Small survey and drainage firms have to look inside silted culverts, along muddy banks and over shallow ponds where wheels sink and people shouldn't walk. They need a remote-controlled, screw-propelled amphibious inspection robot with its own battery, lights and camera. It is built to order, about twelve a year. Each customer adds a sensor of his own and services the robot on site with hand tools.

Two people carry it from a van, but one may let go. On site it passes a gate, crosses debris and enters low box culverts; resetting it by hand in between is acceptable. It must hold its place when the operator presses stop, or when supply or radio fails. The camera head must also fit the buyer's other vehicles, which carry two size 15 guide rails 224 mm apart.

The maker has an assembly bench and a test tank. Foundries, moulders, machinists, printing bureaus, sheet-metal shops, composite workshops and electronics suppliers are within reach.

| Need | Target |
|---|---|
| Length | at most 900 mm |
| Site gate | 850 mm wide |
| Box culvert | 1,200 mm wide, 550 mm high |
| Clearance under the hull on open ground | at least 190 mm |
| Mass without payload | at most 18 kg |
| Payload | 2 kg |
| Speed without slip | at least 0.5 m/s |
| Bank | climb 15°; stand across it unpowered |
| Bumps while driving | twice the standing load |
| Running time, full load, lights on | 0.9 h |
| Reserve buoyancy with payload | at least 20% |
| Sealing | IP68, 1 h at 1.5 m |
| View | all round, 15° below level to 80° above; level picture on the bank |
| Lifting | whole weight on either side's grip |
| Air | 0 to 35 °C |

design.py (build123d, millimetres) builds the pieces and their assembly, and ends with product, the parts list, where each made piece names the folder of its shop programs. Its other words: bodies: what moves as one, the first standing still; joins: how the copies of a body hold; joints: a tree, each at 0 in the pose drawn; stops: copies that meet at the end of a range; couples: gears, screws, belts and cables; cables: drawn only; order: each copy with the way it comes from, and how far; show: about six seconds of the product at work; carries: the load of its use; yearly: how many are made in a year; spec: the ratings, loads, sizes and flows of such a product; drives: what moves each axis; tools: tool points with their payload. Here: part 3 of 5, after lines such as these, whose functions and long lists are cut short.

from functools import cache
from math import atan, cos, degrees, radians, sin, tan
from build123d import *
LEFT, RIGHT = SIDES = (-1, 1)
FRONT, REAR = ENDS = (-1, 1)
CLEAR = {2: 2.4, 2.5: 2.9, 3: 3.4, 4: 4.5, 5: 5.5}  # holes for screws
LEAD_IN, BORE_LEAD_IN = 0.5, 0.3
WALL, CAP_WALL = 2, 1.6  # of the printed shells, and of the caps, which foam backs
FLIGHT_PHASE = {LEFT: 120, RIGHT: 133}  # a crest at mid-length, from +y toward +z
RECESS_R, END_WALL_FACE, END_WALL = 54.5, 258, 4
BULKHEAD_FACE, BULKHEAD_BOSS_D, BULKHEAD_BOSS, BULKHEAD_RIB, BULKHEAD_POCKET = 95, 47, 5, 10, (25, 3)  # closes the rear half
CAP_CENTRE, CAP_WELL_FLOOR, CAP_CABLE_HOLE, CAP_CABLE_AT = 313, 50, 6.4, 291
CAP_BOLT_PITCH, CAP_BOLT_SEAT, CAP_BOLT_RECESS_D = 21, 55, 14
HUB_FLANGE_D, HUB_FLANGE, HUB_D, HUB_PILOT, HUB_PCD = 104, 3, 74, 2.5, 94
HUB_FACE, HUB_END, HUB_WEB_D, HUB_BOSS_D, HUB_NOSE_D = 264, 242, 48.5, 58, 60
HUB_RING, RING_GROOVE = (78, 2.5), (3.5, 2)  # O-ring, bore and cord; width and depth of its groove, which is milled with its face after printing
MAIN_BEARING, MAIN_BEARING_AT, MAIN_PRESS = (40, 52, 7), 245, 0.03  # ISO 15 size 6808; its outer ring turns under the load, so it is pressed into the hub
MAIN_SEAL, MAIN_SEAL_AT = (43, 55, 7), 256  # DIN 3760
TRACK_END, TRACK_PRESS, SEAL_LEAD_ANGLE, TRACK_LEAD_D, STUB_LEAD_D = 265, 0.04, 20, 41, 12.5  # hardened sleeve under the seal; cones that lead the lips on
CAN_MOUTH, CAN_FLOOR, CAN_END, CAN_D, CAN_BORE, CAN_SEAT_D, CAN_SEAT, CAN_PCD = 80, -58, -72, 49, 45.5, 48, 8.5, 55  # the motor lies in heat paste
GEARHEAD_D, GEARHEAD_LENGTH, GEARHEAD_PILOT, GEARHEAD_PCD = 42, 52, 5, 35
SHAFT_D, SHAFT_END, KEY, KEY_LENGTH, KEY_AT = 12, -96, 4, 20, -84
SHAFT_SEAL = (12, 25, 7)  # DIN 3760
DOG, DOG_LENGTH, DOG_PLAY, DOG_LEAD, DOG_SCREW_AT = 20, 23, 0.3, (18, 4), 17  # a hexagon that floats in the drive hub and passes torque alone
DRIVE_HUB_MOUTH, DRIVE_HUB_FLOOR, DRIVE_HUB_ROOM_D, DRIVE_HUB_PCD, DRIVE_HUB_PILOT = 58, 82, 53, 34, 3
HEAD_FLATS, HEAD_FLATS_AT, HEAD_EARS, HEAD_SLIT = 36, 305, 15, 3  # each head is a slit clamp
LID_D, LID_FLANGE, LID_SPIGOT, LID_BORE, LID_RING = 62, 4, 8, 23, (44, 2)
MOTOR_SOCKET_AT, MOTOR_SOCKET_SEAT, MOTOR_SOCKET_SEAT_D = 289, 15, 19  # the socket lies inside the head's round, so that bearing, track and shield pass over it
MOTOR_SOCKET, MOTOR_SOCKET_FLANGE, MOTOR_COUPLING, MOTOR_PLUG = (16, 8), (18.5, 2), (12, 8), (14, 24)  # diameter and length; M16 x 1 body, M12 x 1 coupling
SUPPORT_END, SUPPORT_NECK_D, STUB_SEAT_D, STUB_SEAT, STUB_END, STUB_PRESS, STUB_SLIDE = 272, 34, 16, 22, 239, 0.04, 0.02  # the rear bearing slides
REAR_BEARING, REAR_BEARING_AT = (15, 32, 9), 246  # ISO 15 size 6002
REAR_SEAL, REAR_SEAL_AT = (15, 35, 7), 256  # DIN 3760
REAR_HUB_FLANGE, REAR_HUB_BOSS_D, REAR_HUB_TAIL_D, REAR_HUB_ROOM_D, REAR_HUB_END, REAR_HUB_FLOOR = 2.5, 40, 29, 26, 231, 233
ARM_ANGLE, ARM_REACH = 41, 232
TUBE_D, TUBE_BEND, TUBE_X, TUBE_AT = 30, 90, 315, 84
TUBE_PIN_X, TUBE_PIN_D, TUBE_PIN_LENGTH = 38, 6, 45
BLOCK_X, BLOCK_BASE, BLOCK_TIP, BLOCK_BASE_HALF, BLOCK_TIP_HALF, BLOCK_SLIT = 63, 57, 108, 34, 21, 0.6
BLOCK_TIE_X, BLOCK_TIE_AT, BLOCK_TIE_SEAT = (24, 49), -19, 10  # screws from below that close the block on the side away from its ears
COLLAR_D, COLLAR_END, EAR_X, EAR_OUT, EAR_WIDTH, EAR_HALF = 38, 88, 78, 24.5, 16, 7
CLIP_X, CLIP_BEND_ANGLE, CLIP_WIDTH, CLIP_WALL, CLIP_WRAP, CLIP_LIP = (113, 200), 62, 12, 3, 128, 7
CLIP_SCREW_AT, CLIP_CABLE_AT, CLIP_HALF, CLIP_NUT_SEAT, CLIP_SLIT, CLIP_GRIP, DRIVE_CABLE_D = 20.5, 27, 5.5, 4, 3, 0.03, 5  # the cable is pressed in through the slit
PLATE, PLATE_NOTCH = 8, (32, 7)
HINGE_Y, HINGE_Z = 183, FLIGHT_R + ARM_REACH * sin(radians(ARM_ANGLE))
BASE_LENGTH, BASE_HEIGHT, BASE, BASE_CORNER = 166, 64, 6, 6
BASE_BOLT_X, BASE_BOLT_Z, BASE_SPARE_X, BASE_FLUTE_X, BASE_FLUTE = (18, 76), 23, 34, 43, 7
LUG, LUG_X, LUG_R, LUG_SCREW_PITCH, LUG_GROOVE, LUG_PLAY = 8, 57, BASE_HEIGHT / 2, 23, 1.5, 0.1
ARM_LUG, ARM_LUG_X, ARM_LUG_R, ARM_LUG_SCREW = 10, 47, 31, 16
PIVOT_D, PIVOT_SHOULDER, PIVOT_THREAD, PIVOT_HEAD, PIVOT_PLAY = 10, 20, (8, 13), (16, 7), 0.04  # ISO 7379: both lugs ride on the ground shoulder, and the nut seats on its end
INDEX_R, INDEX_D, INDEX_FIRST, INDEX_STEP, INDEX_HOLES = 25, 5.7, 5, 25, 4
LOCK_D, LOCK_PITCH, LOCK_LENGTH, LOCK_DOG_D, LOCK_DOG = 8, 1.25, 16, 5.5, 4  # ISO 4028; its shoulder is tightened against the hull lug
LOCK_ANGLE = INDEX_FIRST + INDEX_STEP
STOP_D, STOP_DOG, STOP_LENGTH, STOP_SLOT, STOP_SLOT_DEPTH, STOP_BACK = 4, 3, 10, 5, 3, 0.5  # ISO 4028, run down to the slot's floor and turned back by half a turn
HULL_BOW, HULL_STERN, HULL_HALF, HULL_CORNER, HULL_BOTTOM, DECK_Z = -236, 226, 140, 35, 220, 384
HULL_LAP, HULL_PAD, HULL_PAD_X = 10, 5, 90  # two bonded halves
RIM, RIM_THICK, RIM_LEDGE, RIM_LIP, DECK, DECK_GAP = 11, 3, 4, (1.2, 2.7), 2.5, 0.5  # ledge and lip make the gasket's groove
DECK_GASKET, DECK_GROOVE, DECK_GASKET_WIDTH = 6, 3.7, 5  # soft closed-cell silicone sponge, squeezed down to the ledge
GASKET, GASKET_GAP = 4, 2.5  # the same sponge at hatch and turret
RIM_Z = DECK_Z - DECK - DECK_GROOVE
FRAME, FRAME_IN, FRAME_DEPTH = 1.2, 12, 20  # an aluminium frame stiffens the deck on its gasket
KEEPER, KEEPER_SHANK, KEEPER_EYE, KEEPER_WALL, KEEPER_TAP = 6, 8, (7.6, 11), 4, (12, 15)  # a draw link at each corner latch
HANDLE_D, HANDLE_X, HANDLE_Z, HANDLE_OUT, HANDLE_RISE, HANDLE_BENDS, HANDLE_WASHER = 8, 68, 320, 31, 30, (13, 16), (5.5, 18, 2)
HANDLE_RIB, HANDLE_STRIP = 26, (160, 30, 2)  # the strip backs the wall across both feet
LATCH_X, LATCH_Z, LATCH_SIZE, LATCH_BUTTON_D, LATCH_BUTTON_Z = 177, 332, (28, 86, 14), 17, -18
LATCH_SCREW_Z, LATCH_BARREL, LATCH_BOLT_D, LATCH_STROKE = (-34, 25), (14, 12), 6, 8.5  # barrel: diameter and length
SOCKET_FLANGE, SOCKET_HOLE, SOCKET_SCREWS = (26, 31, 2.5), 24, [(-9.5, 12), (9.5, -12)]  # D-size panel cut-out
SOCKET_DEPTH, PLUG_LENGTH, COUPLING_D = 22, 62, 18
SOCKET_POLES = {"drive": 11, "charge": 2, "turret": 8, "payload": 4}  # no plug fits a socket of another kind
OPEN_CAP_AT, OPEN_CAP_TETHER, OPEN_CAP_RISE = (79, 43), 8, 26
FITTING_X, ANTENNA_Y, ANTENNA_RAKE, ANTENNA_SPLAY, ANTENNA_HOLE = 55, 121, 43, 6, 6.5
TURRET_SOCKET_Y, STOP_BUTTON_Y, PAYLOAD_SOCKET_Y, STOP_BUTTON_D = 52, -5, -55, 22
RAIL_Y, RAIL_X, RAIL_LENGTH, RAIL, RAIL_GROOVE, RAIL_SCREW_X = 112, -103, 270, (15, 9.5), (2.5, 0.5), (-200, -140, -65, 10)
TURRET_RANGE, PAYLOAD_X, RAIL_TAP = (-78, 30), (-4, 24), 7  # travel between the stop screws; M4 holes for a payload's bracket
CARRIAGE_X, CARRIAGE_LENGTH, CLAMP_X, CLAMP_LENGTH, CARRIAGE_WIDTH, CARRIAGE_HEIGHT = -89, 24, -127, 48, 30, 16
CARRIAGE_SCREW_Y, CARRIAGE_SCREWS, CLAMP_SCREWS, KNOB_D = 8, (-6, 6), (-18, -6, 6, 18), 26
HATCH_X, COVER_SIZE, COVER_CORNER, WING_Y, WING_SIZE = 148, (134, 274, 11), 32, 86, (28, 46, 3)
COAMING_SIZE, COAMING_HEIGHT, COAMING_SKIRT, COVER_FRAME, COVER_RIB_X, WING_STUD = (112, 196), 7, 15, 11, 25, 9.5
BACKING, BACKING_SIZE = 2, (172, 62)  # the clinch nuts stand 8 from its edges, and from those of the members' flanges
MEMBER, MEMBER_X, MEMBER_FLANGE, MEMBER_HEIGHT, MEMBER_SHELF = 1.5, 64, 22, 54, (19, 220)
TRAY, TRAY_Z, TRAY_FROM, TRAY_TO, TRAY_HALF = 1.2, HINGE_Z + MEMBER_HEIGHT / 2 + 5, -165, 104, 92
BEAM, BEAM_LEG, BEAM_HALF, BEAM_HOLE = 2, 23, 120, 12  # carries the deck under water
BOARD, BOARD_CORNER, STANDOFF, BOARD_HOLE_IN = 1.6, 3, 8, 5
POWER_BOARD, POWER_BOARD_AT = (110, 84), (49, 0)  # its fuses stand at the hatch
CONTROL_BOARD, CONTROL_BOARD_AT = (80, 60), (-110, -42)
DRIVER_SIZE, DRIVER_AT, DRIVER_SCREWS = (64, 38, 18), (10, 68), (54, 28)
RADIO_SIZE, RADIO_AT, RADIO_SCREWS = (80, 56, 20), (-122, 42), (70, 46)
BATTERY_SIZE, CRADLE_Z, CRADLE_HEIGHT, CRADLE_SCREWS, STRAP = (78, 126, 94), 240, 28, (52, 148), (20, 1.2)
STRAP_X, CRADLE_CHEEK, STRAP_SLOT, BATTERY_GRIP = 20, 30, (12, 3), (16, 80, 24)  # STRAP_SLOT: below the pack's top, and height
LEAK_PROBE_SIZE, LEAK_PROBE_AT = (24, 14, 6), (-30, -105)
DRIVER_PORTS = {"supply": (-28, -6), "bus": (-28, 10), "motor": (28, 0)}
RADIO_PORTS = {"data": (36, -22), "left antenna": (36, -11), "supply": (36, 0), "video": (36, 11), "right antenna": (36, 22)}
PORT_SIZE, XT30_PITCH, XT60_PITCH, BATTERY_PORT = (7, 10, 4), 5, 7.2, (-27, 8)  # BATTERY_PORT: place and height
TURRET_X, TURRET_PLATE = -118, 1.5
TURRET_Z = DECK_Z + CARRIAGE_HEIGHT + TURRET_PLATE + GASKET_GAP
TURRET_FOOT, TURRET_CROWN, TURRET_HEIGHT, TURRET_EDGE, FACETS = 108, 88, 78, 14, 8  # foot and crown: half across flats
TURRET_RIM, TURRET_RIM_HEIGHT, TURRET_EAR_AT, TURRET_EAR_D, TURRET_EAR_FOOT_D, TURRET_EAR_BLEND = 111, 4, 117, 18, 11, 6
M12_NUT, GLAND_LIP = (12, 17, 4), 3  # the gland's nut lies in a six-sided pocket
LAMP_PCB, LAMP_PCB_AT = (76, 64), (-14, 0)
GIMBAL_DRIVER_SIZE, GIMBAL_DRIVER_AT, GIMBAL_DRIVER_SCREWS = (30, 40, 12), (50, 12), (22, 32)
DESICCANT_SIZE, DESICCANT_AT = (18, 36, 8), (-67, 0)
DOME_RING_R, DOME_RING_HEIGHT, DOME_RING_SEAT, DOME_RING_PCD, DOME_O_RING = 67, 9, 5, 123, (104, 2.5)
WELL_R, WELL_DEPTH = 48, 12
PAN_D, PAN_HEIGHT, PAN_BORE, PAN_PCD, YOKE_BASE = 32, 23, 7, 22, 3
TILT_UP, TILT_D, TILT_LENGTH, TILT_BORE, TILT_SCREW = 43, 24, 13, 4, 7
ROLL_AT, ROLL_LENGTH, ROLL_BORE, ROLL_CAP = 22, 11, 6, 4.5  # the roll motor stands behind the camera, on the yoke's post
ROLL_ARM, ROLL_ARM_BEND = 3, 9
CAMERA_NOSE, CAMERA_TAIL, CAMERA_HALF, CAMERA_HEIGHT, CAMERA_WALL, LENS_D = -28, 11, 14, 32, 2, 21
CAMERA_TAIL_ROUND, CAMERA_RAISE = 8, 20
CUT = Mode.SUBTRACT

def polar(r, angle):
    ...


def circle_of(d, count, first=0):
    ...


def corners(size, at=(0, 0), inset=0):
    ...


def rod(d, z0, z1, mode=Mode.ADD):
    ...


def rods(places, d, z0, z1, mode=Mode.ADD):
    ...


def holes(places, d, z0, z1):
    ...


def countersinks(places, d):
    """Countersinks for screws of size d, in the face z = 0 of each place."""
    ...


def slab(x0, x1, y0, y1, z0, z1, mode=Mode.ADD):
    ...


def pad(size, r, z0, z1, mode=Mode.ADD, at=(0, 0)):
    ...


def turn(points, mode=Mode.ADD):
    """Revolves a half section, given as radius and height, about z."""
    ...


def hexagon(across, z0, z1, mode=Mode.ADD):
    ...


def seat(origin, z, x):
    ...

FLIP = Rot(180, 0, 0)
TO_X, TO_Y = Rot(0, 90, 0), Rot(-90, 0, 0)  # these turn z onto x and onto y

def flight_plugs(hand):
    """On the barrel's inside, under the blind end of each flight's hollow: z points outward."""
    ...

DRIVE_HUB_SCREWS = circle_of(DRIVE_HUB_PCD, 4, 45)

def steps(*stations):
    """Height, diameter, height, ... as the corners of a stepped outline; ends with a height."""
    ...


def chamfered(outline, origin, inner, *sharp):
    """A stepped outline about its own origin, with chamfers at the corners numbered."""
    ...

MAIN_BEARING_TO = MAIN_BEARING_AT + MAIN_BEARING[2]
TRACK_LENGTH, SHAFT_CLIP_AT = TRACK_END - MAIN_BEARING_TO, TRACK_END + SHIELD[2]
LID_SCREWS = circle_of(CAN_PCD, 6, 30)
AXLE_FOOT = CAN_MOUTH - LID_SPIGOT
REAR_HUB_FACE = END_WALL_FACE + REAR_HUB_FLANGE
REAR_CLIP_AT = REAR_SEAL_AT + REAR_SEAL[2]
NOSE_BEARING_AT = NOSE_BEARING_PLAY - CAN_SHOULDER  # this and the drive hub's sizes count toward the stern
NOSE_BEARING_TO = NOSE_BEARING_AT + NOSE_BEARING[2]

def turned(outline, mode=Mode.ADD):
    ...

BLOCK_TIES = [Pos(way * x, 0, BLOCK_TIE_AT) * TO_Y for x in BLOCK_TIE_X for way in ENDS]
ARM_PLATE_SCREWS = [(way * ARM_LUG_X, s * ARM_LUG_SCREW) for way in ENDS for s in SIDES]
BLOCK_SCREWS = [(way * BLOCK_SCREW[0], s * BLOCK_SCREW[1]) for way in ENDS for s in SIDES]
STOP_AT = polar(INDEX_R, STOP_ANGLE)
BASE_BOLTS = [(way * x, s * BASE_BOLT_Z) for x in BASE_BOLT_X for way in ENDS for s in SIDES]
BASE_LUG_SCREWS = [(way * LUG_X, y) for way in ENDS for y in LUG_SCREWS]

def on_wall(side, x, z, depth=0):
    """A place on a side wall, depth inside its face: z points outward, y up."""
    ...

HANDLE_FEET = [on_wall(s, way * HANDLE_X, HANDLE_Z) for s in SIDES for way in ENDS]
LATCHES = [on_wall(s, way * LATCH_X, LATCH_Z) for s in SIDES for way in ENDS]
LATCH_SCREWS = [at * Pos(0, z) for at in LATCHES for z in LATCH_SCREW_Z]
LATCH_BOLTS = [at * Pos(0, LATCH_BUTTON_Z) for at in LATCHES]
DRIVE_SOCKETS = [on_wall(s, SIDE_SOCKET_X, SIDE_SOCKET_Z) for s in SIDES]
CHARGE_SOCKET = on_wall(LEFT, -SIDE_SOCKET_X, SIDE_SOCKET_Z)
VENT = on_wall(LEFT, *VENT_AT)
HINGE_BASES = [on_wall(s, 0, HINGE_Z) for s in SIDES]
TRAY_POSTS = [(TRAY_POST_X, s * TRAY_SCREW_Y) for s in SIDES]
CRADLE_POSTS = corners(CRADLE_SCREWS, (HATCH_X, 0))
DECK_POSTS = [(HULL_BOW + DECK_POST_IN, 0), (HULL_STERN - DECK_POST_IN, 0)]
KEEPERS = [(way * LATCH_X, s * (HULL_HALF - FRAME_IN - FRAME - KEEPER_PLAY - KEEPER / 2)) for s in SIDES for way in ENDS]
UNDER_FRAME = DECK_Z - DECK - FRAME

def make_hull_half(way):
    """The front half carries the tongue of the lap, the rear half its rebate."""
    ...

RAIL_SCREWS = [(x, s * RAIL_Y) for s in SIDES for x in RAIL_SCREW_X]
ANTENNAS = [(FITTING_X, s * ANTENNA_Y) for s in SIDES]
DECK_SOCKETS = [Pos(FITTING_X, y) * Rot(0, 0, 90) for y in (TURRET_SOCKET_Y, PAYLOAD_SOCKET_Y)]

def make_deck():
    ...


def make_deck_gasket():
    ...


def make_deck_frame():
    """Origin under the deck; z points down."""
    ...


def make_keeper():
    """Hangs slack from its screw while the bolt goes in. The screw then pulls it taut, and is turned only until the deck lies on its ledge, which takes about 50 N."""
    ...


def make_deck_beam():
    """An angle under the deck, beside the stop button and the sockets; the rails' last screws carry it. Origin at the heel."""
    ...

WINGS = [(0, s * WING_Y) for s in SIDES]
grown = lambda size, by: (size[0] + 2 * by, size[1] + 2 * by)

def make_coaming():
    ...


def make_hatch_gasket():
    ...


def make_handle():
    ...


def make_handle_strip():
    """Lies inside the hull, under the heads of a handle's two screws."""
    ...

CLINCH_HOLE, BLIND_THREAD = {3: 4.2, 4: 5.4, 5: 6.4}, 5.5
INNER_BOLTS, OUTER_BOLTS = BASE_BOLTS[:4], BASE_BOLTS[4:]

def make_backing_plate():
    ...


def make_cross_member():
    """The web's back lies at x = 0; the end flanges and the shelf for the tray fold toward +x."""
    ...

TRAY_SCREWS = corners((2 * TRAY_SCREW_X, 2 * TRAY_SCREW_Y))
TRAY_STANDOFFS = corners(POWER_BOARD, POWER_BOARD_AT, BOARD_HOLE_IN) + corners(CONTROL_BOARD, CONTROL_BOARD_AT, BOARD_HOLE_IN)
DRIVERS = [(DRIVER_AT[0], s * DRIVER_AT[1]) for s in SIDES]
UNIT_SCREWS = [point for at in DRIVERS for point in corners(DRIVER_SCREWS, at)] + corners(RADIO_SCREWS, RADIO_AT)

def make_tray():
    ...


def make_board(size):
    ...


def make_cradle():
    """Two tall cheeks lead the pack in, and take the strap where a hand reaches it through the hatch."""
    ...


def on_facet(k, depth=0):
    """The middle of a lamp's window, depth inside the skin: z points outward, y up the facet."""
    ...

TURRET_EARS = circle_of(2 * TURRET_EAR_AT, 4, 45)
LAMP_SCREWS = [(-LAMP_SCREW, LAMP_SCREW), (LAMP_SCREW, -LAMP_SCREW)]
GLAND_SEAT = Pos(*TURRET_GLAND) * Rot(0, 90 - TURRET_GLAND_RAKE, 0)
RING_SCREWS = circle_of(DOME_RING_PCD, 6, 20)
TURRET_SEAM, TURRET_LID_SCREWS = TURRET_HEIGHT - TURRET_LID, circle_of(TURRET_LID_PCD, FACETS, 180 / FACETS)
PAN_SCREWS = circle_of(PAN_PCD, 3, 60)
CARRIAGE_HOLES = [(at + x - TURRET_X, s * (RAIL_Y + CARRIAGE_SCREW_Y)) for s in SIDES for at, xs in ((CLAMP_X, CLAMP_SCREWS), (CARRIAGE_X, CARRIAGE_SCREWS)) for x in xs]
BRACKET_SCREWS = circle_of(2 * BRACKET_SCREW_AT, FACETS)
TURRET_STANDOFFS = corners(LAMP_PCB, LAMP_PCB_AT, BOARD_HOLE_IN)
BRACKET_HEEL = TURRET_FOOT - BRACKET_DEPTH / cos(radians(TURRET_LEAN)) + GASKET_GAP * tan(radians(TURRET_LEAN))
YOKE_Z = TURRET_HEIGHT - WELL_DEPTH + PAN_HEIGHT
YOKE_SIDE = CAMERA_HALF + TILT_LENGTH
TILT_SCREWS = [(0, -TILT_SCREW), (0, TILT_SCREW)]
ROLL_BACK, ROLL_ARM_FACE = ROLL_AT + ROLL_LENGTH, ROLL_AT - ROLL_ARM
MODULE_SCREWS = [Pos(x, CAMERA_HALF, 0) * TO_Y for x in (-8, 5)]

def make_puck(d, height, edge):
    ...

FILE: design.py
def make_boxed_unit(size, screws, ports):
    """An electronic unit in a ribbed case, tapped M3 from below, with its plugs on top."""
    with BuildPart() as p:
        pad(size, 2, 0, size[2])
        with GridLocations(0, 6, 1, int(size[1] // 6) - 1):
            slab(-size[0] / 2 + 8, size[0] / 2 - 8, -1.5, 1.5, size[2] - 3, size[2], CUT)
        holes(corners(screws), 3, 0, 6)
        for at in ports.values():
            pad(PORT_SIZE, 1, size[2], size[2] + PORT_SIZE[2], at=at)
    return p.part


def make_battery():
    with BuildPart() as p:
        pad(BATTERY_SIZE, 5, 0, BATTERY_SIZE[2])
        fillet(p.edges().group_by(Axis.Z)[-1], 3)
        pad((9, 16), 2, BATTERY_SIZE[2], BATTERY_SIZE[2] + BATTERY_PORT[1], at=(BATTERY_PORT[0], 0))  # XT60 plug
        with BuildSketch(Plane.YZ.offset(-BATTERY_GRIP[0] / 2)):  # webbing grip, by which it is lifted through the hatch
            with Locations((0, BATTERY_SIZE[2])):
                RectangleRounded(BATTERY_GRIP[1], 2 * BATTERY_GRIP[2], 16)
                RectangleRounded(*grown((BATTERY_GRIP[1], 2 * BATTERY_GRIP[2]), -1.5), 14.5, mode=CUT)
        extrude(amount=BATTERY_GRIP[0])
    return p.part


def make_strap():
    """Origin on the pack's top; each end passes a slot of the cradle."""
    size = (BATTERY_SIZE[1] + 1 + 2 * WALL, STRAP_SLOT[0])
    with BuildPart() as p:
        with BuildSketch(Plane.YZ):
            with Locations((0, -size[1] / 2)):
                RectangleRounded(*grown(size, STRAP[1]), STRAP[1])
                Rectangle(*size, mode=CUT)
            Rectangle(BATTERY_SIZE[1] + 1, 2 * size[1], align=(Align.CENTER, Align.MAX), mode=CUT)
        extrude(amount=STRAP[0] / 2, both=True)
    return p.part


def make_tablet(size):
    with BuildPart() as p:
        pad(size, 3, 0, size[2])
    return p.part


def make_socket(kind):
    with BuildPart() as p:
        pad(SOCKET_FLANGE, 3.5, 0, SOCKET_FLANGE[2])
        rod(SOCKET_HOLE - 0.4, -SOCKET_DEPTH, 0)
        rod(22, 0, 5)
        slab(-6, 6, 11, 15, 0, 7)  # locking tab
        rod(COUPLING_D, -10, 8, CUT)
        holes(circle_of(11, SOCKET_POLES[kind]), 2, -16, -10)
        holes(SOCKET_SCREWS, CLEAR[3], 0, SOCKET_FLANGE[2])
        countersinks([Pos(x, y, SOCKET_FLANGE[2]) for x, y in SOCKET_SCREWS], 3)
    return p.part


def make_socket_plate():
    with BuildPart() as p:
        pad(grown(SOCKET_FLANGE, 1), 3.5, 0, 3)
        rod(SOCKET_HOLE, 0, 3, CUT)
        holes(SOCKET_SCREWS, 3, 0, 3)
    return p.part


def make_plug(kind):
    with BuildPart() as p:
        turned([(COUPLING_D / 2, -9), (COUPLING_D / 2, 5), (10.5, 5), (10.5, 8), (12.5, 9), (12.5, 24), (10.5, 26), (10.5, 40), (9.5, 41), (9, 52), (5.5, PLUG_LENGTH)])
        with PolarLocations(12.7, 12):
            rod(2.4, 11, 22, CUT)
        rods(circle_of(11, SOCKET_POLES[kind]), 1.5, -15, -9)
    return p.part


def make_motor_socket():
    """Comes with its lead, whose slim plug passes the threaded hole. Origin under its flange."""
    (d, depth), (flange_d, flange) = MOTOR_SOCKET, MOTOR_SOCKET_FLANGE
    with BuildPart() as p:
        turned(chamfered(steps(-depth, d, 0, flange_d, flange), 0, False, 0, 3))
        rod(MOTOR_COUPLING[0], flange - MOTOR_COUPLING[1], flange, CUT)
        with PolarLocations(flange_d / 2, 2):  # notches for its key
            slab(-2, 2, -1, 1, flange / 2, flange, CUT)
    return p.part


def make_motor_plug():
    (d, length), (coupling, depth) = MOTOR_PLUG, MOTOR_COUPLING
    with BuildPart() as p:
        turned([(coupling / 2 - LEAD_IN, 0.5 - depth), (coupling / 2, 1 - depth), (coupling / 2, 0), (d / 2, 0), (d / 2, 10), (d / 2 - 1, 11), (d / 2 - 1, 17), (4, length)])
        with PolarLocations(d / 2 + 0.3, 12):
            rod(1.6, 2, 9, CUT)
    return p.part


def make_dust_cap():
    with BuildPart() as p:
        turned([(COUPLING_D / 2, -2), (COUPLING_D / 2, 5), (10.5, 5), (10.5, 7.5), (13, 7.5), (13, 11), (11.5, 12.5)])
        slab(-5, 5, -19, -10, 8.5, 11)
    return p.part


def make_open_cap():
    """The turret socket's rubber cap, which stands open on its tether, short of the hatch cover. Origin under its back."""
    with BuildPart() as p:
        slab(-OPEN_CAP_TETHER, 0, -4, 4, 0, 1.6)
        slab(-1.6, 0, -4, 4, 0, OPEN_CAP_RISE + 18)
        with Locations(Pos(0, 0, OPEN_CAP_RISE) * TO_X):
            rod(27, -4, 0)
            rod(COUPLING_D, -7, -4)
    return p.part

def make_stop_button():
    with BuildPart() as p:
        turned([(STOP_BUTTON_D / 2 - 2, -32), (STOP_BUTTON_D / 2 - 2, -16), (STOP_BUTTON_D / 2, -16), (STOP_BUTTON_D / 2, 0), (13.5, 0), (13.5, 1.5), (11.5, 3), (9, 3), (9, 1.5), (8, 1.5), (8, 3)])
    return p.part


def make_panel_nut(d, across, height):
    with BuildPart() as p:
        hexagon(across, 0, height)
        rod(d, 0, height, CUT)
    return p.part


def make_bulkhead():
    """Coaxial feed-through with a 1/4-36 SMA thread on each side of its flange."""
    with BuildPart() as p:
        turned([(2.5, -16), (2.5, -11), (6.35 / 2, -11), (6.35 / 2, 0), (11, 0), (11, 1.5), (9, 3), (6.35 / 2, 3), (6.35 / 2, 10)])
    return p.part


def make_antenna():
    knuckle = 37
    with BuildPart() as p:
        turned([(6.5, 0), (7, 2), (7, knuckle)])
        with Locations((0, 0, knuckle)):
            Sphere(7.4)
        with BuildPart(Plane(Pos(0, 0, knuckle) * Rot(0, 90 - ANTENNA_RAKE, 0))) as whip:
            with BuildSketch(Plane(Pos(0, 0, knuckle) * Rot(0, 90 - ANTENNA_RAKE, 0) * Rot(90, 0, 0))):
                with BuildLine():
                    Polyline((0, 153), (0, 0), (6.5, 0), (7, 36), (9, 40), (9, 58), (8.2, 62), (8.2, 145))
                    RadiusArc((8.2, 145), (0, 153), -8.3)
                make_face()
            revolve(axis=Axis((0, 0, knuckle), (cos(radians(ANTENNA_RAKE)), 0, sin(radians(ANTENNA_RAKE)))))
        rod(6.35, 0, 8, CUT)
    return p.part


def make_vent():
    with BuildPart() as p:
        turned([(6, -10), (6, 0), (10, 0), (10, 3), (8.5, 5), (6, 5), (6, 4), (4.5, 4), (4.5, 6)])
    return p.part


def make_corner_latch():
    width, length, height = LATCH_SIZE
    with BuildPart() as p:
        with BuildSketch() as plan:
            Polygon(*[(s * w / 2, s * y) for s in SIDES for w, y in ((width - 6, -length / 2), (width, -12), (width, 12), (width - 6, length / 2))], align=None)
            fillet(plan.vertices().filter_by(lambda v: abs(v.Y) > length / 4), 9)
        extrude(amount=height)
        with BuildSketch(Plane.YZ):
            Polygon((-length / 2, 0), (length / 2, 0), (length / 2, 8), (10, height - 1), (6, height - 1), (5, height - 4), (2, height - 4), (1, height), (-length / 2 + 10, height), (-length / 2, 7), align=None)
        extrude(amount=width, both=True, mode=Mode.INTERSECT)
        rods([(0, LATCH_BUTTON_Z)], LATCH_BARREL[0], -LATCH_BARREL[1], 0)
        rods([Pos(0, -3, 6) * TO_X], 5, -width / 2 - 1, width / 2 + 1)
        holes([(0, LATCH_BUTTON_Z)], LATCH_BUTTON_D, height - 5, height)
        holes([(0, LATCH_BUTTON_Z)], LATCH_BOLT_D + 0.06, -LATCH_BARREL[1], height)
        holes([(0, z) for z in LATCH_SCREW_Z], 4, 0, 7)
    return p.part


def make_latch_button():
    """Button and bolt, pushed in and caught. A second push lets it spring out, clear of the keeper."""
    face, tip, r = LATCH_SIZE[2] - 4, -LATCH_BARREL[1] - LATCH_STROKE, LATCH_BOLT_D / 2
    with BuildPart() as p:
        add(Pos(0, 0, face) * make_puck(LATCH_BUTTON_D - 0.1, 5, 0.8))
        turned([(r - 0.8, tip), (r, tip + 1), (r, face)])
    return p.part


def make_wing_latch():
    with BuildPart() as p:
        pad(WING_SIZE, 3, 0, WING_SIZE[2])
        slab(-8, 8, WING_SIZE[1] / 2 - 9, WING_SIZE[1] / 2 - 4, 1, WING_SIZE[2], CUT)
        rod(4, -WING_STUD, 0)
    return p.part


def rail_section(play=0):
    half, height = RAIL[0] / 2 + play, RAIL[1] + play
    with BuildSketch(Plane.YZ) as outline:
        right = [(half, 0), (half, 2 + play), (half - 2, 3 + play), (half - 2, 8 - 1.5), (half - 0.5, 8), (half - 0.5, height)]
        Polygon(*right, *[(-y, z) for y, z in right[::-1]], align=None)
    return outline.sketch


STOP_HEAD = 5.5 / 2
RAIL_STOP_X = (CLAMP_X - CLAMP_LENGTH / 2 + TURRET_RANGE[0] - STOP_HEAD, CARRIAGE_X + CARRIAGE_LENGTH / 2 + TURRET_RANGE[1] + STOP_HEAD)
RAIL_THREADS = [(d, pitch, (x - RAIL_X, 0)) for d, pitch, xs in ((3, 0.5, RAIL_STOP_X), (4, 0.7, PAYLOAD_X)) for x in xs]


def make_rail():
    with BuildPart() as p:
        extrude(rail_section(), RAIL_LENGTH / 2, both=True)
        holes([(x - RAIL_X, 0) for x in RAIL_SCREW_X], CLEAR[3], 0, RAIL[1])
        holes([(x - RAIL_X, 0) for x in RAIL_SCREW_X], 6.2, RAIL[1] - 3.5, RAIL[1])
        slab(-RAIL_LENGTH, RAIL_LENGTH, -RAIL_GROOVE[0] / 2, RAIL_GROOVE[0] / 2, RAIL[1] - RAIL_GROOVE[1], RAIL[1], CUT)
        for d, _, at in RAIL_THREADS:
            holes([at], d, RAIL[1] - RAIL_TAP, RAIL[1])
    return p.part


KNOB_HEIGHT = 4.75


def make_carriage(length, screws, clamp):
    with BuildPart() as p:
        slab(-length / 2, length / 2, -CARRIAGE_WIDTH / 2, CARRIAGE_WIDTH / 2, 1, CARRIAGE_HEIGHT)
        chamfer(p.edges().filter_by(Axis.Z), 1)
        extrude(rail_section(0.04), length, both=True, mode=CUT)
        holes([(x, CARRIAGE_SCREW_Y) for x in screws], 3, CARRIAGE_HEIGHT - 5.5, CARRIAGE_HEIGHT)
        if clamp:
            holes([Pos(0, 0, KNOB_HEIGHT) * TO_Y], 4, 0, CARRIAGE_WIDTH)
        else:  # the screw that sets its play
            with Locations(Pos(0, CARRIAGE_WIDTH / 2, CARRIAGE_HEIGHT / 2) * TO_Y):
                rod(4.5, 0, 1)
                holes([(0, 0)], 2, -1, 1)
    return p.part


KNOB_STEM = HULL_HALF + 2 - RAIL_Y - (RAIL[0] / 2 - 2)


def make_clamp_knob():
    with BuildPart() as p:
        turned([(1.2, -KNOB_STEM), (2, 1 - KNOB_STEM), (2, -13), (3.5, -13), (3.5, 0), (KNOB_D / 2, 0), (KNOB_D / 2, 9), (KNOB_D / 2 - 2, 11)])
        with PolarLocations(KNOB_D / 2 + 0.6, 18):
            rod(2.6, 0, 11, CUT)
    return p.part


# ---------------------------------------------------------------- standard parts

def make_ring(bore, outside, height):
    with BuildPart() as p:
        rod(outside, 0, height)
        rod(bore, 0, height, CUT)
    return p.part


def make_lip_seal(bore, outside, height):
    r, big = bore / 2, outside / 2
    with BuildPart() as p:
        turn([(r + 1, 0), (big, 0), (big, height), (big - 1.5, height), (big - 1.5, 1.5), (r + 2.5, 1.5), (r + 2.5, height - 1.5), (r + 0.8, height - 1.5), (r - 0.2, height - 3), (r - 0.2, height - 4), (r + 1, 2)])
    return p.part


def make_circlip(bore, outside, height, lug=0):
    with BuildPart() as p:
        add(make_ring(bore, outside, height))
        if lug:
            slab(bore / 2, bore / 2 + lug, -9, 9, 0, height)
        slab(0, outside, -4, 4, 0, height, CUT)
    return p.part


def make_o_ring(bore, cord):
    with BuildPart() as p:
        Torus((bore + cord) / 2, cord / 2)
    return p.part


def make_dowel(d, length):
    with BuildPart() as p:
        rod(d, 0, length)
        chamfer(p.edges().filter_by(GeomType.CIRCLE), d / 10)
    return p.part


HEX_KEY = {2: 1.5, 2.5: 2, 3: 2.5, 4: 3, 5: 4}


def make_cap_screw(d, length):
    head = {2: 3.8, 2.5: 4.5, 3: 5.5, 4: 7, 5: 8.5}[d] / 2
    with BuildPart() as p:
        turned([(0.38 * d, -length), (d / 2, 0.12 * d - length), (d / 2, 0), (head, 0), (head, 0.9 * d), (head - 0.08 * d, d)])
        hexagon(HEX_KEY[d], 0.45 * d, d, CUT)
    return p.part


def make_shoulder_screw():
    (head_d, head), (d, thread) = PIVOT_HEAD, PIVOT_THREAD
    with BuildPart() as p:
        turned(chamfered(steps(-PIVOT_SHOULDER - thread, d, -PIVOT_SHOULDER, PIVOT_D - PIVOT_PLAY, 0, head_d, head), 0, False, 0, 5))
        hexagon(5, head - 4, head, CUT)
    return p.part


def make_button_screw(d, length):
    head, high = 0.95 * d, 0.55 * d
    with BuildPart() as p:
        turned([(0.38 * d, -length), (d / 2, 0.12 * d - length), (d / 2, 0), (head, 0), (head, 0.15 * high), (0.9 * head, 0.4 * high), (0.4 * head, high)])
        hexagon({3: 2, 4: 2.5, 5: 3}[d], 0.2 * high, high, CUT)
    return p.part


def make_sunk_screw(d, length):
    with BuildPart() as p:
        turned([(0.4 * d, -length), (d / 2, 0.1 * d - length), (d / 2, -0.62 * d), (1.12 * d, 0)])
        hexagon({3: 2, 4: 2.5, 5: 3}[d], -0.44 * d, 0, CUT)
    return p.part


def make_set_screw(d, length, dog_d=0, dog=0):
    r, edge, shoulder = d / 2, 0.075 * d, dog - length
    point = [(dog_d / 2 - 0.4, -length), (dog_d / 2, 0.4 - length), (dog_d / 2, shoulder)] if dog else []
    with BuildPart() as p:
        turned([*point, (r - edge, shoulder), (r, shoulder + edge), (r, -edge), (r - edge, 0)])
        hexagon(r, -0.6 * d, 0, CUT)
    return p.part


def make_blind_standoff():
    with BuildPart() as p:
        rod(CLINCH_HOLE[3], 0, STANDOFF)
        rod(3, STANDOFF - BLIND_THREAD, STANDOFF, CUT)
    return p.part


def make_lock_nut(d):
    across, body, height = {3: (5.5, 2.4, 4), 4: (7, 3.2, 5), 5: (8, 4.7, 6.2), 8: (13, 6.8, 9.2)}[d]
    with BuildPart() as p:
        hexagon(across, 0, body)
        turned([(0.47 * across, body), (0.4 * across, height)])
        rod(d, 0, height, CUT)
    return p.part


def make_insert(d, length):
    with BuildPart() as p:
        rod(d + 1, -length, 0)
        rod(d, -length, 0, CUT)
    return p.part


def make_clinch_nut(d):
    with BuildPart() as p:
        rod({4: 7.9, 5: 8.7}[d], 0, 2)
        rod(CLINCH_HOLE[d], -0.9, 0)
        rod(d, -1, 2, CUT)
    return p.part


def make_gland():
    with BuildPart() as p:
        turned([(6, -8), (6, 5.5), (8.35, 5.5), (8.35, 16), (6, 22)])
        hexagon(15, 0, 3.5)
        rod(6.5, -8, 22, CUT)
    return p.part


# ---------------------------------------------------------------- where the copies stand

def arm(side, down=0):
    """On an arm, so far down from its hinge: z points up the arm, y to its upper face."""
    return Pos(0, side * HINGE_Y, HINGE_Z) * Rot(side * (90 - ARM_ANGLE), 0, 0) * Rot(0, 0, 90 - 90 * side) * Pos(0, 0, -down)


def way_of(place, local=(0, 0, 1)):
    return (place * Pos(*local)).position - place.position


def fixed(side, way, at=0):
    """On a float's axis, so far from its middle: z points to that end, x up the arm."""
    return seat(arm(side, ARM_REACH).position, (way, 0, 0), way_of(arm(side))) * Pos(0, 0, at)


def turning(side, way, at=0):
    """The same for what turns with the barrel: x points to a flight's crest at mid-length."""
    return seat(arm(side, ARM_REACH).position, (way, 0, 0), (0, *polar(1, FLIGHT_PHASE[side]))) * Pos(0, 0, at)


def cheek(side, x=0, turn_by=0):
    """On a hinge's axis at x: local x points away from the hull, y up."""
    return seat((x, side * HINGE_Y, HINGE_Z), (side, 0, 0), (0, side, 0)) * Rot(0, 0, turn_by)


def along_x(side, x, way, point=(0, 0)):
    """A place in a hinge's cheek whose z points to that end of the robot."""
    return cheek(side, x) * Pos(*point) * (FLIP if way != side else Pos())


def clip(side, k):
    """On the tube's centre line: z along it, x to the outside of the bow."""
    forward = way_of(arm(side), (1, 0, 0)).X * FRONT
    if k < len(CLIP_X):
        point, out = (forward * CLIP_X[k], 0, 0), (0, 0, 1)
    else:
        rise, run = polar(1, CLIP_BEND_ANGLE)
        point, out = (forward * (TUBE_X - TUBE_BEND + TUBE_BEND * run), 0, TUBE_BEND * (rise - 1)), (forward * run, 0, rise)
    return arm(side, TUBE_AT) * seat(point, Vector(out).cross(Vector(0, 1, 0)), out)


def both(places):
    """The left side's places, then the right side's."""
    return [at for side in SIDES for at in places(side)]


def spread(base, points, z=0, flip=False):
    return [base * Pos(x, y, z) * (FLIP if flip else Pos()) for x, y in points]


WORLD, DECK_TOP, TRAY_TOP = Pos(), Pos(0, 0, DECK_Z), Pos(0, 0, TRAY_Z + TRAY)
TURRET = Pos(TURRET_X, 0, TURRET_Z)
TURRET_BASE = Pos(TURRET_X, 0, DECK_Z + CARRIAGE_HEIGHT)
CROWN = TURRET * Pos(0, 0, TURRET_HEIGHT)
PAN = CROWN * Pos(0, 0, -WELL_DEPTH)
TILT = CROWN * Pos(0, 0, TILT_UP)
CAMERA = TILT * Rot(0, CAMERA_RAISE, 0)
ROLL_MOTOR = TILT * Pos(ROLL_BACK, 0, 0) * Rot(0, -90, 0) * Rot(0, 0, 90)
TILT_MOTOR, TILT_ROTOR = (at * Pos(0, -YOKE_SIDE, 0) * TO_Y for at in (TILT, CAMERA))
HATCH = Pos(HATCH_X, 0, DECK_Z)
PACK = Pos(HATCH_X, 0, CRADLE_Z + WALL)
SOCKETS = [*DRIVE_SOCKETS, CHARGE_SOCKET, *[DECK_TOP * at for at in DECK_SOCKETS]]
SOCKET_WALLS = [WALL] * 3 + [DECK] * 2
MEMBERS = [Pos(way * MEMBER_X, 0, HINGE_Z) * Rot(0, 0, 90 - 90 * way) for way in ENDS]
CLAMPS = [Pos(CLAMP_X, s * RAIL_Y, DECK_Z) * Rot(0, 0, 90 - 90 * s) for s in SIDES]
BOARD_RISE = STANDOFF - TRAY
WASHER_8, WASHER_5, WASHER_3 = (8.4, 16, 1.6), (5.3, 10, 1), (3.2, 7, 0.5)
UNDER_RAILS = [Pos(x, y, DECK_Z - DECK - FRAME - BEAM * (x == RAIL_SCREW_X[-1])) * FLIP for x, y in RAIL_SCREWS]
LUG_OUT, LUG_IN = LUG_X + LUG / 2, ARM_LUG_X - ARM_LUG / 2
PIVOT_IN = LUG_OUT - PIVOT_SHOULDER
cap_bolts = lambda s: [arm(s, ARM_REACH) * Pos(way * (TUBE_X + k * CAP_BOLT_PITCH), 0, 0) * TO_Y for way in ENDS for k in (0, 1)]
ear_bolts = lambda s: [arm(s, TUBE_AT) * Pos(way * EAR_X, 0, EAR_OUT) * TO_Y for way in ENDS]
block_ties = lambda s: [arm(s, TUBE_AT) * Rot(0, 0, 180) * at for at in BLOCK_TIES]  # z points to the arm's lower face
dog = lambda s: turning(s, FRONT, SHAFT_END)
motor_socket = lambda s: fixed(s, FRONT, MOTOR_SOCKET_AT) * Pos(MOTOR_SOCKET_SEAT, 0, 0) * TO_X
clip_bolts = lambda s: [clip(s, k) * Pos(CLIP_SCREW_AT, 0, 0) * TO_Y for k in range(len(CLIP_X) + 1)]
raised = lambda places, z, flip=False: [at * Pos(0, 0, z) * (FLIP if flip else Pos()) for at in places]

AT = {
    # floats
    "Left front barrel": [turning(LEFT, FRONT)],
    "Left rear barrel": [turning(LEFT, REAR)],
    "Right front barrel": [turning(RIGHT, FRONT)],
    "Right rear barrel": [turning(RIGHT, REAR)],
    "Flight plug": both(lambda s: [turning(s, way) * at for way in ENDS for at in flight_plugs(-s)]),
    "Foam core": both(lambda s: [turning(s, REAR)]),
    "Bow foam": both(lambda s: [turning(s, FRONT)]),
    "Hub insert": both(lambda s: [at for way in ENDS for at in spread(turning(s, way, END_WALL_FACE), circle_of(HUB_PCD, 6))]),
    "Bulkhead insert": both(lambda s: spread(turning(s, REAR, BULKHEAD_FACE), DRIVE_HUB_SCREWS, flip=True)),
    "Drive hub": both(lambda s: [turning(s, REAR, DRIVE_HUB_MOUTH)]),
    "Drive hub screw": both(lambda s: spread(turning(s, REAR, DRIVE_HUB_FLOOR), DRIVE_HUB_SCREWS, flip=True)),
    "Nose bearing outer ring": both(lambda s: [turning(s, FRONT, -NOSE_BEARING_TO)]),
    "Nose circlip": both(lambda s: [turning(s, FRONT, -NOSE_BEARING_AT)]),
    "Drive dog": both(lambda s: [dog(s)]),
    "Dog screw": both(lambda s: [dog(s) * Pos(0, SHAFT_D / 2 - 0.01 + 4, DOG_SCREW_AT) * TO_Y]),
    "Hub O-ring": both(lambda s: [turning(s, way, END_WALL_FACE - RING_GROOVE[1] / 2) for way in ENDS]),
    "Front hub": both(lambda s: [turning(s, FRONT, HUB_END)]),
    "Front hub screw": both(lambda s: spread(turning(s, FRONT, END_WALL_FACE + HUB_FLANGE), circle_of(HUB_PCD, 6))),
    "Main seal": both(lambda s: [turning(s, FRONT, MAIN_SEAL_AT)]),
    "Main bearing outer ring": both(lambda s: [turning(s, FRONT, MAIN_BEARING_AT)]),
    "Bore circlip": both(lambda s: [turning(s, FRONT, MAIN_BEARING_TO)]),
    "Rear hub": both(lambda s: [turning(s, REAR, REAR_HUB_END)]),
    "Rear hub screw": both(lambda s: spread(turning(s, REAR, REAR_HUB_FACE), circle_of(HUB_PCD, 6))),
    "Rear seal": both(lambda s: [turning(s, REAR, REAR_SEAL_AT)]),
    "Rear circlip": both(lambda s: [turning(s, REAR, REAR_CLIP_AT)]),
    "Rear bearing outer ring": both(lambda s: [turning(s, REAR, REAR_BEARING_AT)]),
    "Gearmotor output": both(lambda s: [turning(s, FRONT, CAN_FLOOR)]),
    "Shaft key": both(lambda s: [turning(s, FRONT, KEY_AT) * Pos(SHAFT_D / 2 - 2.5, 0, 0) * TO_X]),
    "Gearmotor rotor": both(lambda s: [fixed(s, FRONT, CAN_FLOOR)]),
    # arms
    "Gearmotor case": both(lambda s: [fixed(s, FRONT, CAN_FLOOR)]),
    "Gearmotor brake": both(lambda s: [fixed(s, FRONT, CAN_FLOOR)]),
    "Motor can": both(lambda s: [fixed(s, FRONT, CAN_END)]),
    "Gearhead screw": both(lambda s: spread(fixed(s, FRONT, CAN_END), circle_of(GEARHEAD_PCD, 4, 45), flip=True)),
    "Shaft seal": both(lambda s: [fixed(s, FRONT, CAN_END + SHAFT_SEAL[2]) * FLIP]),
    "Main bearing inner ring": both(lambda s: [fixed(s, FRONT, MAIN_BEARING_AT)]),
    "Nose bearing inner ring": both(lambda s: [fixed(s, FRONT, -NOSE_BEARING_TO)]),
    "Seal track": both(lambda s: [fixed(s, FRONT, MAIN_BEARING_TO)]),
    "Seal shield": both(lambda s: [fixed(s, FRONT, TRACK_END)]),
    "Shaft circlip": both(lambda s: [fixed(s, FRONT, SHAFT_CLIP_AT)]),
    "Front axle": both(lambda s: [fixed(s, FRONT, AXLE_FOOT)]),
    "Axle O-ring": both(lambda s: [fixed(s, FRONT, AXLE_FOOT + LID_SPIGOT / 2)]),
    "Axle screw": both(lambda s: spread(fixed(s, FRONT, CAN_MOUTH + LID_FLANGE), LID_SCREWS)),
    "Motor socket": both(lambda s: [motor_socket(s)]),
    "Motor plug": both(lambda s: raised([motor_socket(s)], MOTOR_SOCKET_FLANGE[1])),
    "Rear support": both(lambda s: [fixed(s, REAR, SUPPORT_END)]),
    "Stub axle": both(lambda s: [fixed(s, REAR, STUB_END)]),
    "Rear bearing inner ring": both(lambda s: [fixed(s, REAR, REAR_BEARING_AT)]),
    "Cap": both(lambda s: [fixed(s, FRONT, CAP_CENTRE)]),
    "Cap foam": both(lambda s: [fixed(s, FRONT, CAP_CENTRE)]),
    "Rear cap": both(lambda s: [fixed(s, REAR, CAP_CENTRE)]),
    "Rear cap foam": both(lambda s: [fixed(s, REAR, CAP_CENTRE)]),
    "Cap sleeve": both(lambda s: raised(cap_bolts(s), HEAD_FLATS / 2) + raised(cap_bolts(s), -HEAD_FLATS / 2, True)),
    "Cap bolt": both(lambda s: raised(cap_bolts(s), CAP_BOLT_SEAT + WASHER_5[2])),
    "Cap washer": both(lambda s: raised(cap_bolts(s), CAP_BOLT_SEAT) + raised(cap_bolts(s), -CAP_BOLT_SEAT, True)),
    "Cap nut": both(lambda s: raised(cap_bolts(s), -CAP_BOLT_SEAT - WASHER_5[2], True)),
    "Arm tube": both(lambda s: [arm(s, TUBE_AT)]),
    "Tube pin": both(lambda s: [arm(s, TUBE_AT) * Pos(way * TUBE_PIN_X, -TUBE_PIN_LENGTH / 2, 0) * TO_Y for way in ENDS]),
    "Upper block half": both(lambda s: [arm(s, TUBE_AT)]),
    "Block half": both(lambda s: [arm(s, TUBE_AT) * Rot(0, 0, 180)]),
    "Tie insert": both(lambda s: raised(block_ties(s), -BLOCK_SLIT / 2)),
    "Tie washer": both(lambda s: raised(block_ties(s), BLOCK_TIE_SEAT)),
    "Tie screw": both(lambda s: raised(block_ties(s), BLOCK_TIE_SEAT + WASHER_3[2])),
    "Block insert": both(lambda s: spread(arm(s, BLOCK_BASE), BLOCK_SCREWS)),
    "Collar screw": both(lambda s: raised(ear_bolts(s), EAR_HALF)),
    "Collar nut": both(lambda s: raised(ear_bolts(s), -EAR_HALF, True)),
    "Arm plate": both(lambda s: [arm(s, BLOCK_BASE)]),
    "Block screw": both(lambda s: spread(arm(s, BLOCK_BASE - PLATE), BLOCK_SCREWS)),
    "Arm lug screw": both(lambda s: spread(arm(s, BLOCK_BASE), ARM_PLATE_SCREWS, flip=True)),
    "Arm lug A": both(lambda s: [cheek(s, s * ARM_LUG_X, -ARM_ANGLE)]),
    "Arm lug B": both(lambda s: [cheek(s, -s * ARM_LUG_X, -ARM_ANGLE)]),
    "Pivot bush": both(lambda s: [along_x(s, way * (ARM_LUG_X + ARM_LUG / 2), way) for way in ENDS]),
    "Thrust washer": both(lambda s: [along_x(s, way * LUG_IN, -way) for way in ENDS]),
    "Cable clip": both(lambda s: [clip(s, k) for k in range(len(CLIP_X) + 1)]),
    "Clip spacer": both(lambda s: raised(clip_bolts(s), -CLIP_SLIT / 2)),
    "Clip screw": both(lambda s: raised(clip_bolts(s), CLIP_HALF)),
    "Clip nut": both(lambda s: raised(clip_bolts(s), -CLIP_NUT_SEAT, True)),
    "Lock screw": both(lambda s: [along_x(s, way * (LUG_OUT - LUG + LOCK_DOG - LOCK_LENGTH), -way, polar(INDEX_R, LOCK_ANGLE)) for way in ENDS]),
    # hinges, on the hull
    "Hinge base": HINGE_BASES,
    "Hull lug": both(lambda s: [cheek(s, way * LUG_X) for way in ENDS]),
    "Hull lug screw": [at for base in HINGE_BASES for at in spread(base, BASE_LUG_SCREWS, flip=True)],
    "Hinge base screw": [at for base in HINGE_BASES for at in spread(base, BASE_BOLTS, BASE)],
    "Stop pin": both(lambda s: [along_x(s, way * (ARM_LUG_X + ARM_LUG / 2 - STOP_SLOT_DEPTH + STOP_BACK + STOP_LENGTH), way, STOP_AT) for way in ENDS]),
    "Pivot bolt": both(lambda s: [along_x(s, x, REAR) for x in (-PIVOT_IN, LUG_OUT)]),
    "Pivot washer": both(lambda s: [along_x(s, x, FRONT) for x in (-LUG_OUT, PIVOT_IN)]),
    "Pivot nut": both(lambda s: [along_x(s, x - WASHER_8[2], FRONT) for x in (-LUG_OUT, PIVOT_IN)]),
    # hull
    "Hull front": [WORLD],
    "Hull rear": [WORLD],
    "Post insert": spread(WORLD, TRAY_POSTS, TRAY_Z) + spread(WORLD, CRADLE_POSTS, CRADLE_Z),
    "Backing plate": [on_wall(s, 0, HINGE_Z, HULL_PAD) * FLIP for s in SIDES],
    "Backing nut": both(lambda s: spread(on_wall(s, 0, HINGE_Z, HULL_PAD + BACKING), INNER_BOLTS, flip=True)),
    "Cross member": MEMBERS,
    "Member nut": [on_wall(s, way * BASE_BOLT_X[1], HINGE_Z + k * BASE_BOLT_Z, HULL_PAD + BACKING + MEMBER) * FLIP for way in ENDS for s in SIDES for k in (-1, 1)],
    "Shelf nut": spread(WORLD, TRAY_SCREWS, TRAY_Z - MEMBER, True),
    "Handle": [on_wall(s, 0, HANDLE_Z, -HANDLE_WASHER[2]) for s in SIDES],
    "Handle washer": HANDLE_FEET,
    "Handle strip": [on_wall(s, 0, HANDLE_Z, HULL_PAD) * FLIP for s in SIDES],
    "Handle screw": raised(HANDLE_FEET, -HULL_PAD - HANDLE_STRIP[2], True),
    "Corner latch": LATCHES,
    "Latch button": LATCH_BOLTS,
    "Latch screw": raised(LATCH_SCREWS, -WALL, True),
    "Vent": [VENT],
    "Vent nut": raised([VENT], -WALL, True),
    "Socket": DRIVE_SOCKETS,
    "Charge socket": [CHARGE_SOCKET],
    "Turret socket": [SOCKETS[3]],
    "Payload socket": [SOCKETS[4]],
    "Socket plate": [at * Pos(0, 0, -wall - 3) for at, wall in zip(SOCKETS, SOCKET_WALLS)],
    "Socket screw": [screw for at in SOCKETS for screw in spread(at, SOCKET_SCREWS, SOCKET_FLANGE[2])],
    "Plug": DRIVE_SOCKETS,
    "Turret plug": [SOCKETS[3]],
    "Dust cap": [CHARGE_SOCKET, SOCKETS[4]],
    "Open cap": [Pos(*OPEN_CAP_AT, DECK_Z)],
    "Leak probe": [Pos(*LEAK_PROBE_AT, HULL_BOTTOM + WALL)],
    "Tray": [Pos(0, 0, TRAY_Z)],
    "Tray screw": spread(TRAY_TOP, TRAY_SCREWS + TRAY_POSTS),
    "Tray standoff": spread(WORLD, TRAY_STANDOFFS, TRAY_Z),
    "Power board": spread(TRAY_TOP, [POWER_BOARD_AT], BOARD_RISE),
    "Control board": spread(TRAY_TOP, [CONTROL_BOARD_AT], BOARD_RISE),
    "Board screw": spread(TRAY_TOP, TRAY_STANDOFFS, BOARD_RISE + BOARD),
    "Motor driver": spread(TRAY_TOP, DRIVERS),
    "Radio": spread(TRAY_TOP, [RADIO_AT]),
    "Unit screw": spread(WORLD, UNIT_SCREWS, TRAY_Z, True),
    "Battery cradle": [Pos(HATCH_X, 0, CRADLE_Z)],
    "Cradle screw": spread(WORLD, CRADLE_POSTS, CRADLE_Z + WALL + 1.5),
    "Battery": [PACK],
    "Battery strap": [PACK * Pos(STRAP_X, 0, BATTERY_SIZE[2])],
    # deck
    "Deck insert": spread(WORLD, DECK_POSTS, UNDER_FRAME),
    "Deck gasket": [Pos(0, 0, RIM_Z - (DECK_GASKET - DECK_GROOVE) / 2)],
    "Deck": [Pos(0, 0, DECK_Z - DECK)],
    "Deck frame": [Pos(0, 0, DECK_Z - DECK) * FLIP],
    "Keeper": raised(LATCH_BOLTS, abs(KEEPERS[0][1]) - KEEPER / 2 - HULL_HALF),
    "Draw screw": spread(DECK_TOP, KEEPERS),
    "Deck screw": spread(DECK_TOP, DECK_POSTS),
    "Rail": [Pos(RAIL_X, s * RAIL_Y, DECK_Z) for s in SIDES],
    "Rail screw": spread(DECK_TOP, RAIL_SCREWS, RAIL[1] - 3.5),
    "Rail stop": spread(DECK_TOP, [(x, s * RAIL_Y) for s in SIDES for x in RAIL_STOP_X], RAIL[1]),
    "Deck beam": [Pos(RAIL_SCREW_X[-1] + BEAM_HOLE, 0, DECK_Z - DECK - FRAME) * FLIP],
    "Rail washer": UNDER_RAILS,
    "Rail nut": raised(UNDER_RAILS, WASHER_3[2]),
    "Carriage": [Pos(CARRIAGE_X, s * RAIL_Y, DECK_Z) * Rot(0, 0, 90 - 90 * s) for s in SIDES],
    "Rail clamp": CLAMPS,
    "Clamp knob": [at * Pos(0, HULL_HALF + 2 - RAIL_Y, KNOB_HEIGHT) * TO_Y for at in CLAMPS],
    "Antenna bulkhead": spread(DECK_TOP, ANTENNAS),
    "Bulkhead nut": spread(DECK_TOP, ANTENNAS, -DECK - FRAME, True),
    "Antenna": [Pos(FITTING_X, s * ANTENNA_Y, DECK_Z + 3) * Rot(0, 0, s * ANTENNA_SPLAY) for s in SIDES],
    "Stop button": [Pos(FITTING_X, STOP_BUTTON_Y, DECK_Z)],
    "Button nut": [Pos(FITTING_X, STOP_BUTTON_Y, DECK_Z - DECK) * FLIP],
    "Coaming": [HATCH],
    "Coaming insert": spread(HATCH, WINGS, COAMING_HEIGHT),
    "Hatch gasket": [HATCH * Pos(0, 0, COAMING_HEIGHT - (GASKET + GASKET_GAP) / 2)],
    "Hatch cover": [HATCH],
    "Wing latch": spread(HATCH, WINGS, COVER_SIZE[2]),

    # turret
    "Turret plate": [TURRET_BASE],
    "Carriage screw": spread(TURRET_BASE, CARRIAGE_HOLES, TURRET_PLATE),
    "Turret standoff": spread(TURRET_BASE, TURRET_STANDOFFS),
    "Lamp board": spread(TURRET_BASE, [LAMP_PCB_AT], STANDOFF),
    "Lamp board screw": spread(TURRET_BASE, TURRET_STANDOFFS, STANDOFF + BOARD),
    "Gimbal driver": spread(TURRET_BASE, [GIMBAL_DRIVER_AT], TURRET_PLATE),
    "Gimbal driver screw": spread(TURRET_BASE, corners(GIMBAL_DRIVER_SCREWS, GIMBAL_DRIVER_AT), flip=True),
    "Turret gasket": [TURRET * Pos(0, 0, -(GASKET + GASKET_GAP) / 2)],
    "Turret shell": [TURRET],
    "Turret lid": [TURRET],
    "Lid insert": spread(TURRET, TURRET_LID_SCREWS, TURRET_SEAM),
    "Lid screw": spread(CROWN, TURRET_LID_SCREWS),
    "Turret screw": spread(TURRET, TURRET_EARS, TURRET_RIM_HEIGHT),
    "Turret nut": spread(TURRET_BASE, TURRET_EARS, flip=True),
    "Lamp": [TURRET * on_facet(k, WALL) for k in range(FACETS)],
    "Lamp bracket": [TURRET * Rot(0, 0, k * 360 / FACETS) * Pos(BRACKET_HEEL, 0, -GASKET_GAP) for k in range(FACETS)],
    "Lamp screw": [at for k in range(FACETS) for at in spread(TURRET * on_facet(k), LAMP_SCREWS)],
    "Bracket screw": spread(TURRET_BASE, BRACKET_SCREWS, flip=True),
    "Gland nut": [TURRET * GLAND_SEAT * Pos(0, 0, -GLAND_LIP) * FLIP],
    "Turret gland": [TURRET * GLAND_SEAT],
    "Desiccant": spread(TURRET_BASE, [DESICCANT_AT], TURRET_PLATE),
    "Ring insert": spread(CROWN, RING_SCREWS),
    "Dome O-ring": [CROWN * Pos(0, 0, -RING_GROOVE[1] / 2)],
    "Dome": [CROWN],
    "Dome ring": [CROWN],
    "Ring screw": spread(CROWN, RING_SCREWS, DOME_RING_SEAT),
    "Pan stator": [PAN],
    "Pan stator screw": spread(PAN, PAN_SCREWS, -3, True),
    "Pan rotor": [PAN],
    "Yoke": [TURRET * Pos(0, 0, YOKE_Z)],
    "Yoke screw": spread(TURRET, PAN_SCREWS, YOKE_Z + YOKE_BASE),
    "Roll stator": [ROLL_MOTOR],
    "Roll stator screw": spread(ROLL_MOTOR, TILT_SCREWS, 2 - ROLL_CAP, True),
    "Roll rotor": [ROLL_MOTOR],
    "Roll rotor screw": spread(ROLL_MOTOR, TILT_SCREWS, ROLL_LENGTH + ROLL_ARM),
    "Roll arm": [TILT],
    "Tilt stator": [TILT_MOTOR],
    "Tilt stator screw": spread(TILT_MOTOR, TILT_SCREWS, -ROLL_ARM, True),
    "Tilt rotor": [TILT_ROTOR],
    "Tilt rotor screw": spread(TILT_ROTOR, TILT_SCREWS, TILT_LENGTH + CAMERA_WALL),
    "Camera housing": [CAMERA],
    "Camera module": [CAMERA],
    "Module screw": [CAMERA * at for at in MODULE_SCREWS],
}


def placed(name, piece):
    return [at * piece for at in AT[name]]


if __name__ == "__main__":
    assembly = Compound(children=[
        *placed("Hull front", make_hull_half(FRONT)),  # Hull front
        *placed("Hull rear", make_hull_half(REAR)),  # Hull rear
        *placed("Post insert", make_insert(4, 6)),  # Post insert
        *placed("Deck insert", make_insert(3, 6)),  # Deck insert
        *placed("Backing plate", make_backing_plate()),  # Backing plate
        *placed("Backing nut", make_clinch_nut(5)),  # Backing nut
        *placed("Cross member", make_cross_member()),  # Cross member
        *placed("Member nut", make_clinch_nut(5)),  # Member nut
        *placed("Shelf nut", make_clinch_nut(4)),  # Shelf nut
        *placed("Handle", make_handle()),  # Handle
        *placed("Handle washer", make_ring(*HANDLE_WASHER)),  # Handle washer
        *placed("Handle strip", make_handle_strip()),  # Handle strip
        *placed("Handle screw", make_cap_screw(5, 16)),  # Handle screw
        *placed("Corner latch", make_corner_latch()),  # Corner latch
        *placed("Latch button", make_latch_button()),  # Latch button
        *placed("Latch screw", make_button_screw(4, 8)),  # Latch screw
        *placed("Vent", make_vent()),  # Vent
        *placed("Vent nut", make_panel_nut(*M12_NUT)),  # Vent nut
        *placed("Socket", make_socket("drive")),  # Socket
        *placed("Charge socket", make_socket("charge")),  # Charge socket
        *placed("Turret socket", make_socket("turret")),  # Turret socket
        *placed("Payload socket", make_socket("payload")),  # Payload socket
        *placed("Socket plate", make_socket_plate()),  # Socket plate
        *placed("Socket screw", make_sunk_screw(3, 10)),  # Socket screw
        *placed("Plug", make_plug("drive")),  # Plug
        *placed("Turret plug", make_plug("turret")),  # Turret plug
        *placed("Dust cap", make_dust_cap()),  # Dust cap
        *placed("Open cap", make_open_cap()),  # Open cap
        *placed("Leak probe", make_tablet(LEAK_PROBE_SIZE)),  # Leak probe
        *placed("Tray", make_tray()),  # Tray
        *placed("Tray screw", make_button_screw(4, 8)),  # Tray screw
        *placed("Tray standoff", make_ring(3, CLINCH_HOLE[3], STANDOFF)),  # Tray standoff
        *placed("Power board", make_board(POWER_BOARD)),  # Power board
        *placed("Control board", make_board(CONTROL_BOARD)),  # Control board
        *placed("Board screw", make_cap_screw(3, 6)),  # Board screw
        *placed("Motor driver", make_boxed_unit(DRIVER_SIZE, DRIVER_SCREWS, DRIVER_PORTS)),  # Motor driver
        *placed("Radio", make_boxed_unit(RADIO_SIZE, RADIO_SCREWS, RADIO_PORTS)),  # Radio
        *placed("Unit screw", make_button_screw(3, 6)),  # Unit screw
        *placed("Battery cradle", make_cradle()),  # Battery cradle
        *placed("Cradle screw", make_cap_screw(4, 10)),  # Cradle screw
        *placed("Battery", make_battery()),  # Battery
        *placed("Battery strap", make_strap()),  # Battery strap
        *placed("Deck gasket", make_deck_gasket()),  # Deck gasket
        *placed("Deck", make_deck()),  # Deck
        *placed("Deck frame", make_deck_frame()),  # Deck frame
        *placed("Keeper", make_keeper()),  # Keeper
        *placed("Draw screw", make_sunk_screw(3, 16)),  # Draw screw
        *placed("Deck screw", make_sunk_screw(3, 10)),  # Deck screw
        *placed("Rail", make_rail()),  # Rail
        *placed("Rail screw", make_cap_screw(3, 20)),  # Rail screw
        *placed("Rail stop", make_cap_screw(3, 6)),  # Rail stop
        *placed("Deck beam", make_deck_beam()),  # Deck beam
        *placed("Rail washer", make_ring(*WASHER_3)),  # Rail washer
        *placed("Rail nut", make_lock_nut(3)),  # Rail nut
        *placed("Carriage", make_carriage(CARRIAGE_LENGTH, CARRIAGE_SCREWS, False)),  # Carriage
        *placed("Rail clamp", make_carriage(CLAMP_LENGTH, CLAMP_SCREWS, True)),  # Rail clamp
        *placed("Clamp knob", make_clamp_knob()),  # Clamp knob
        *placed("Antenna bulkhead", make_bulkhead()),  # Antenna bulkhead
        *placed("Bulkhead nut", make_panel_nut(6.35, 8, 2.5)),  # Bulkhead nut
        *placed("Antenna", make_antenna()),  # Antenna
        *placed("Stop button", make_stop_button()),  # Stop button
        *placed("Button nut", make_panel_nut(STOP_BUTTON_D, 25, 3)),  # Button nut
        *placed("Coaming", make_coaming()),  # Coaming
        *placed("Coaming insert", make_insert(4, 6)),  # Coaming insert
        *placed("Hatch gasket", make_hatch_gasket()),  # Hatch gasket
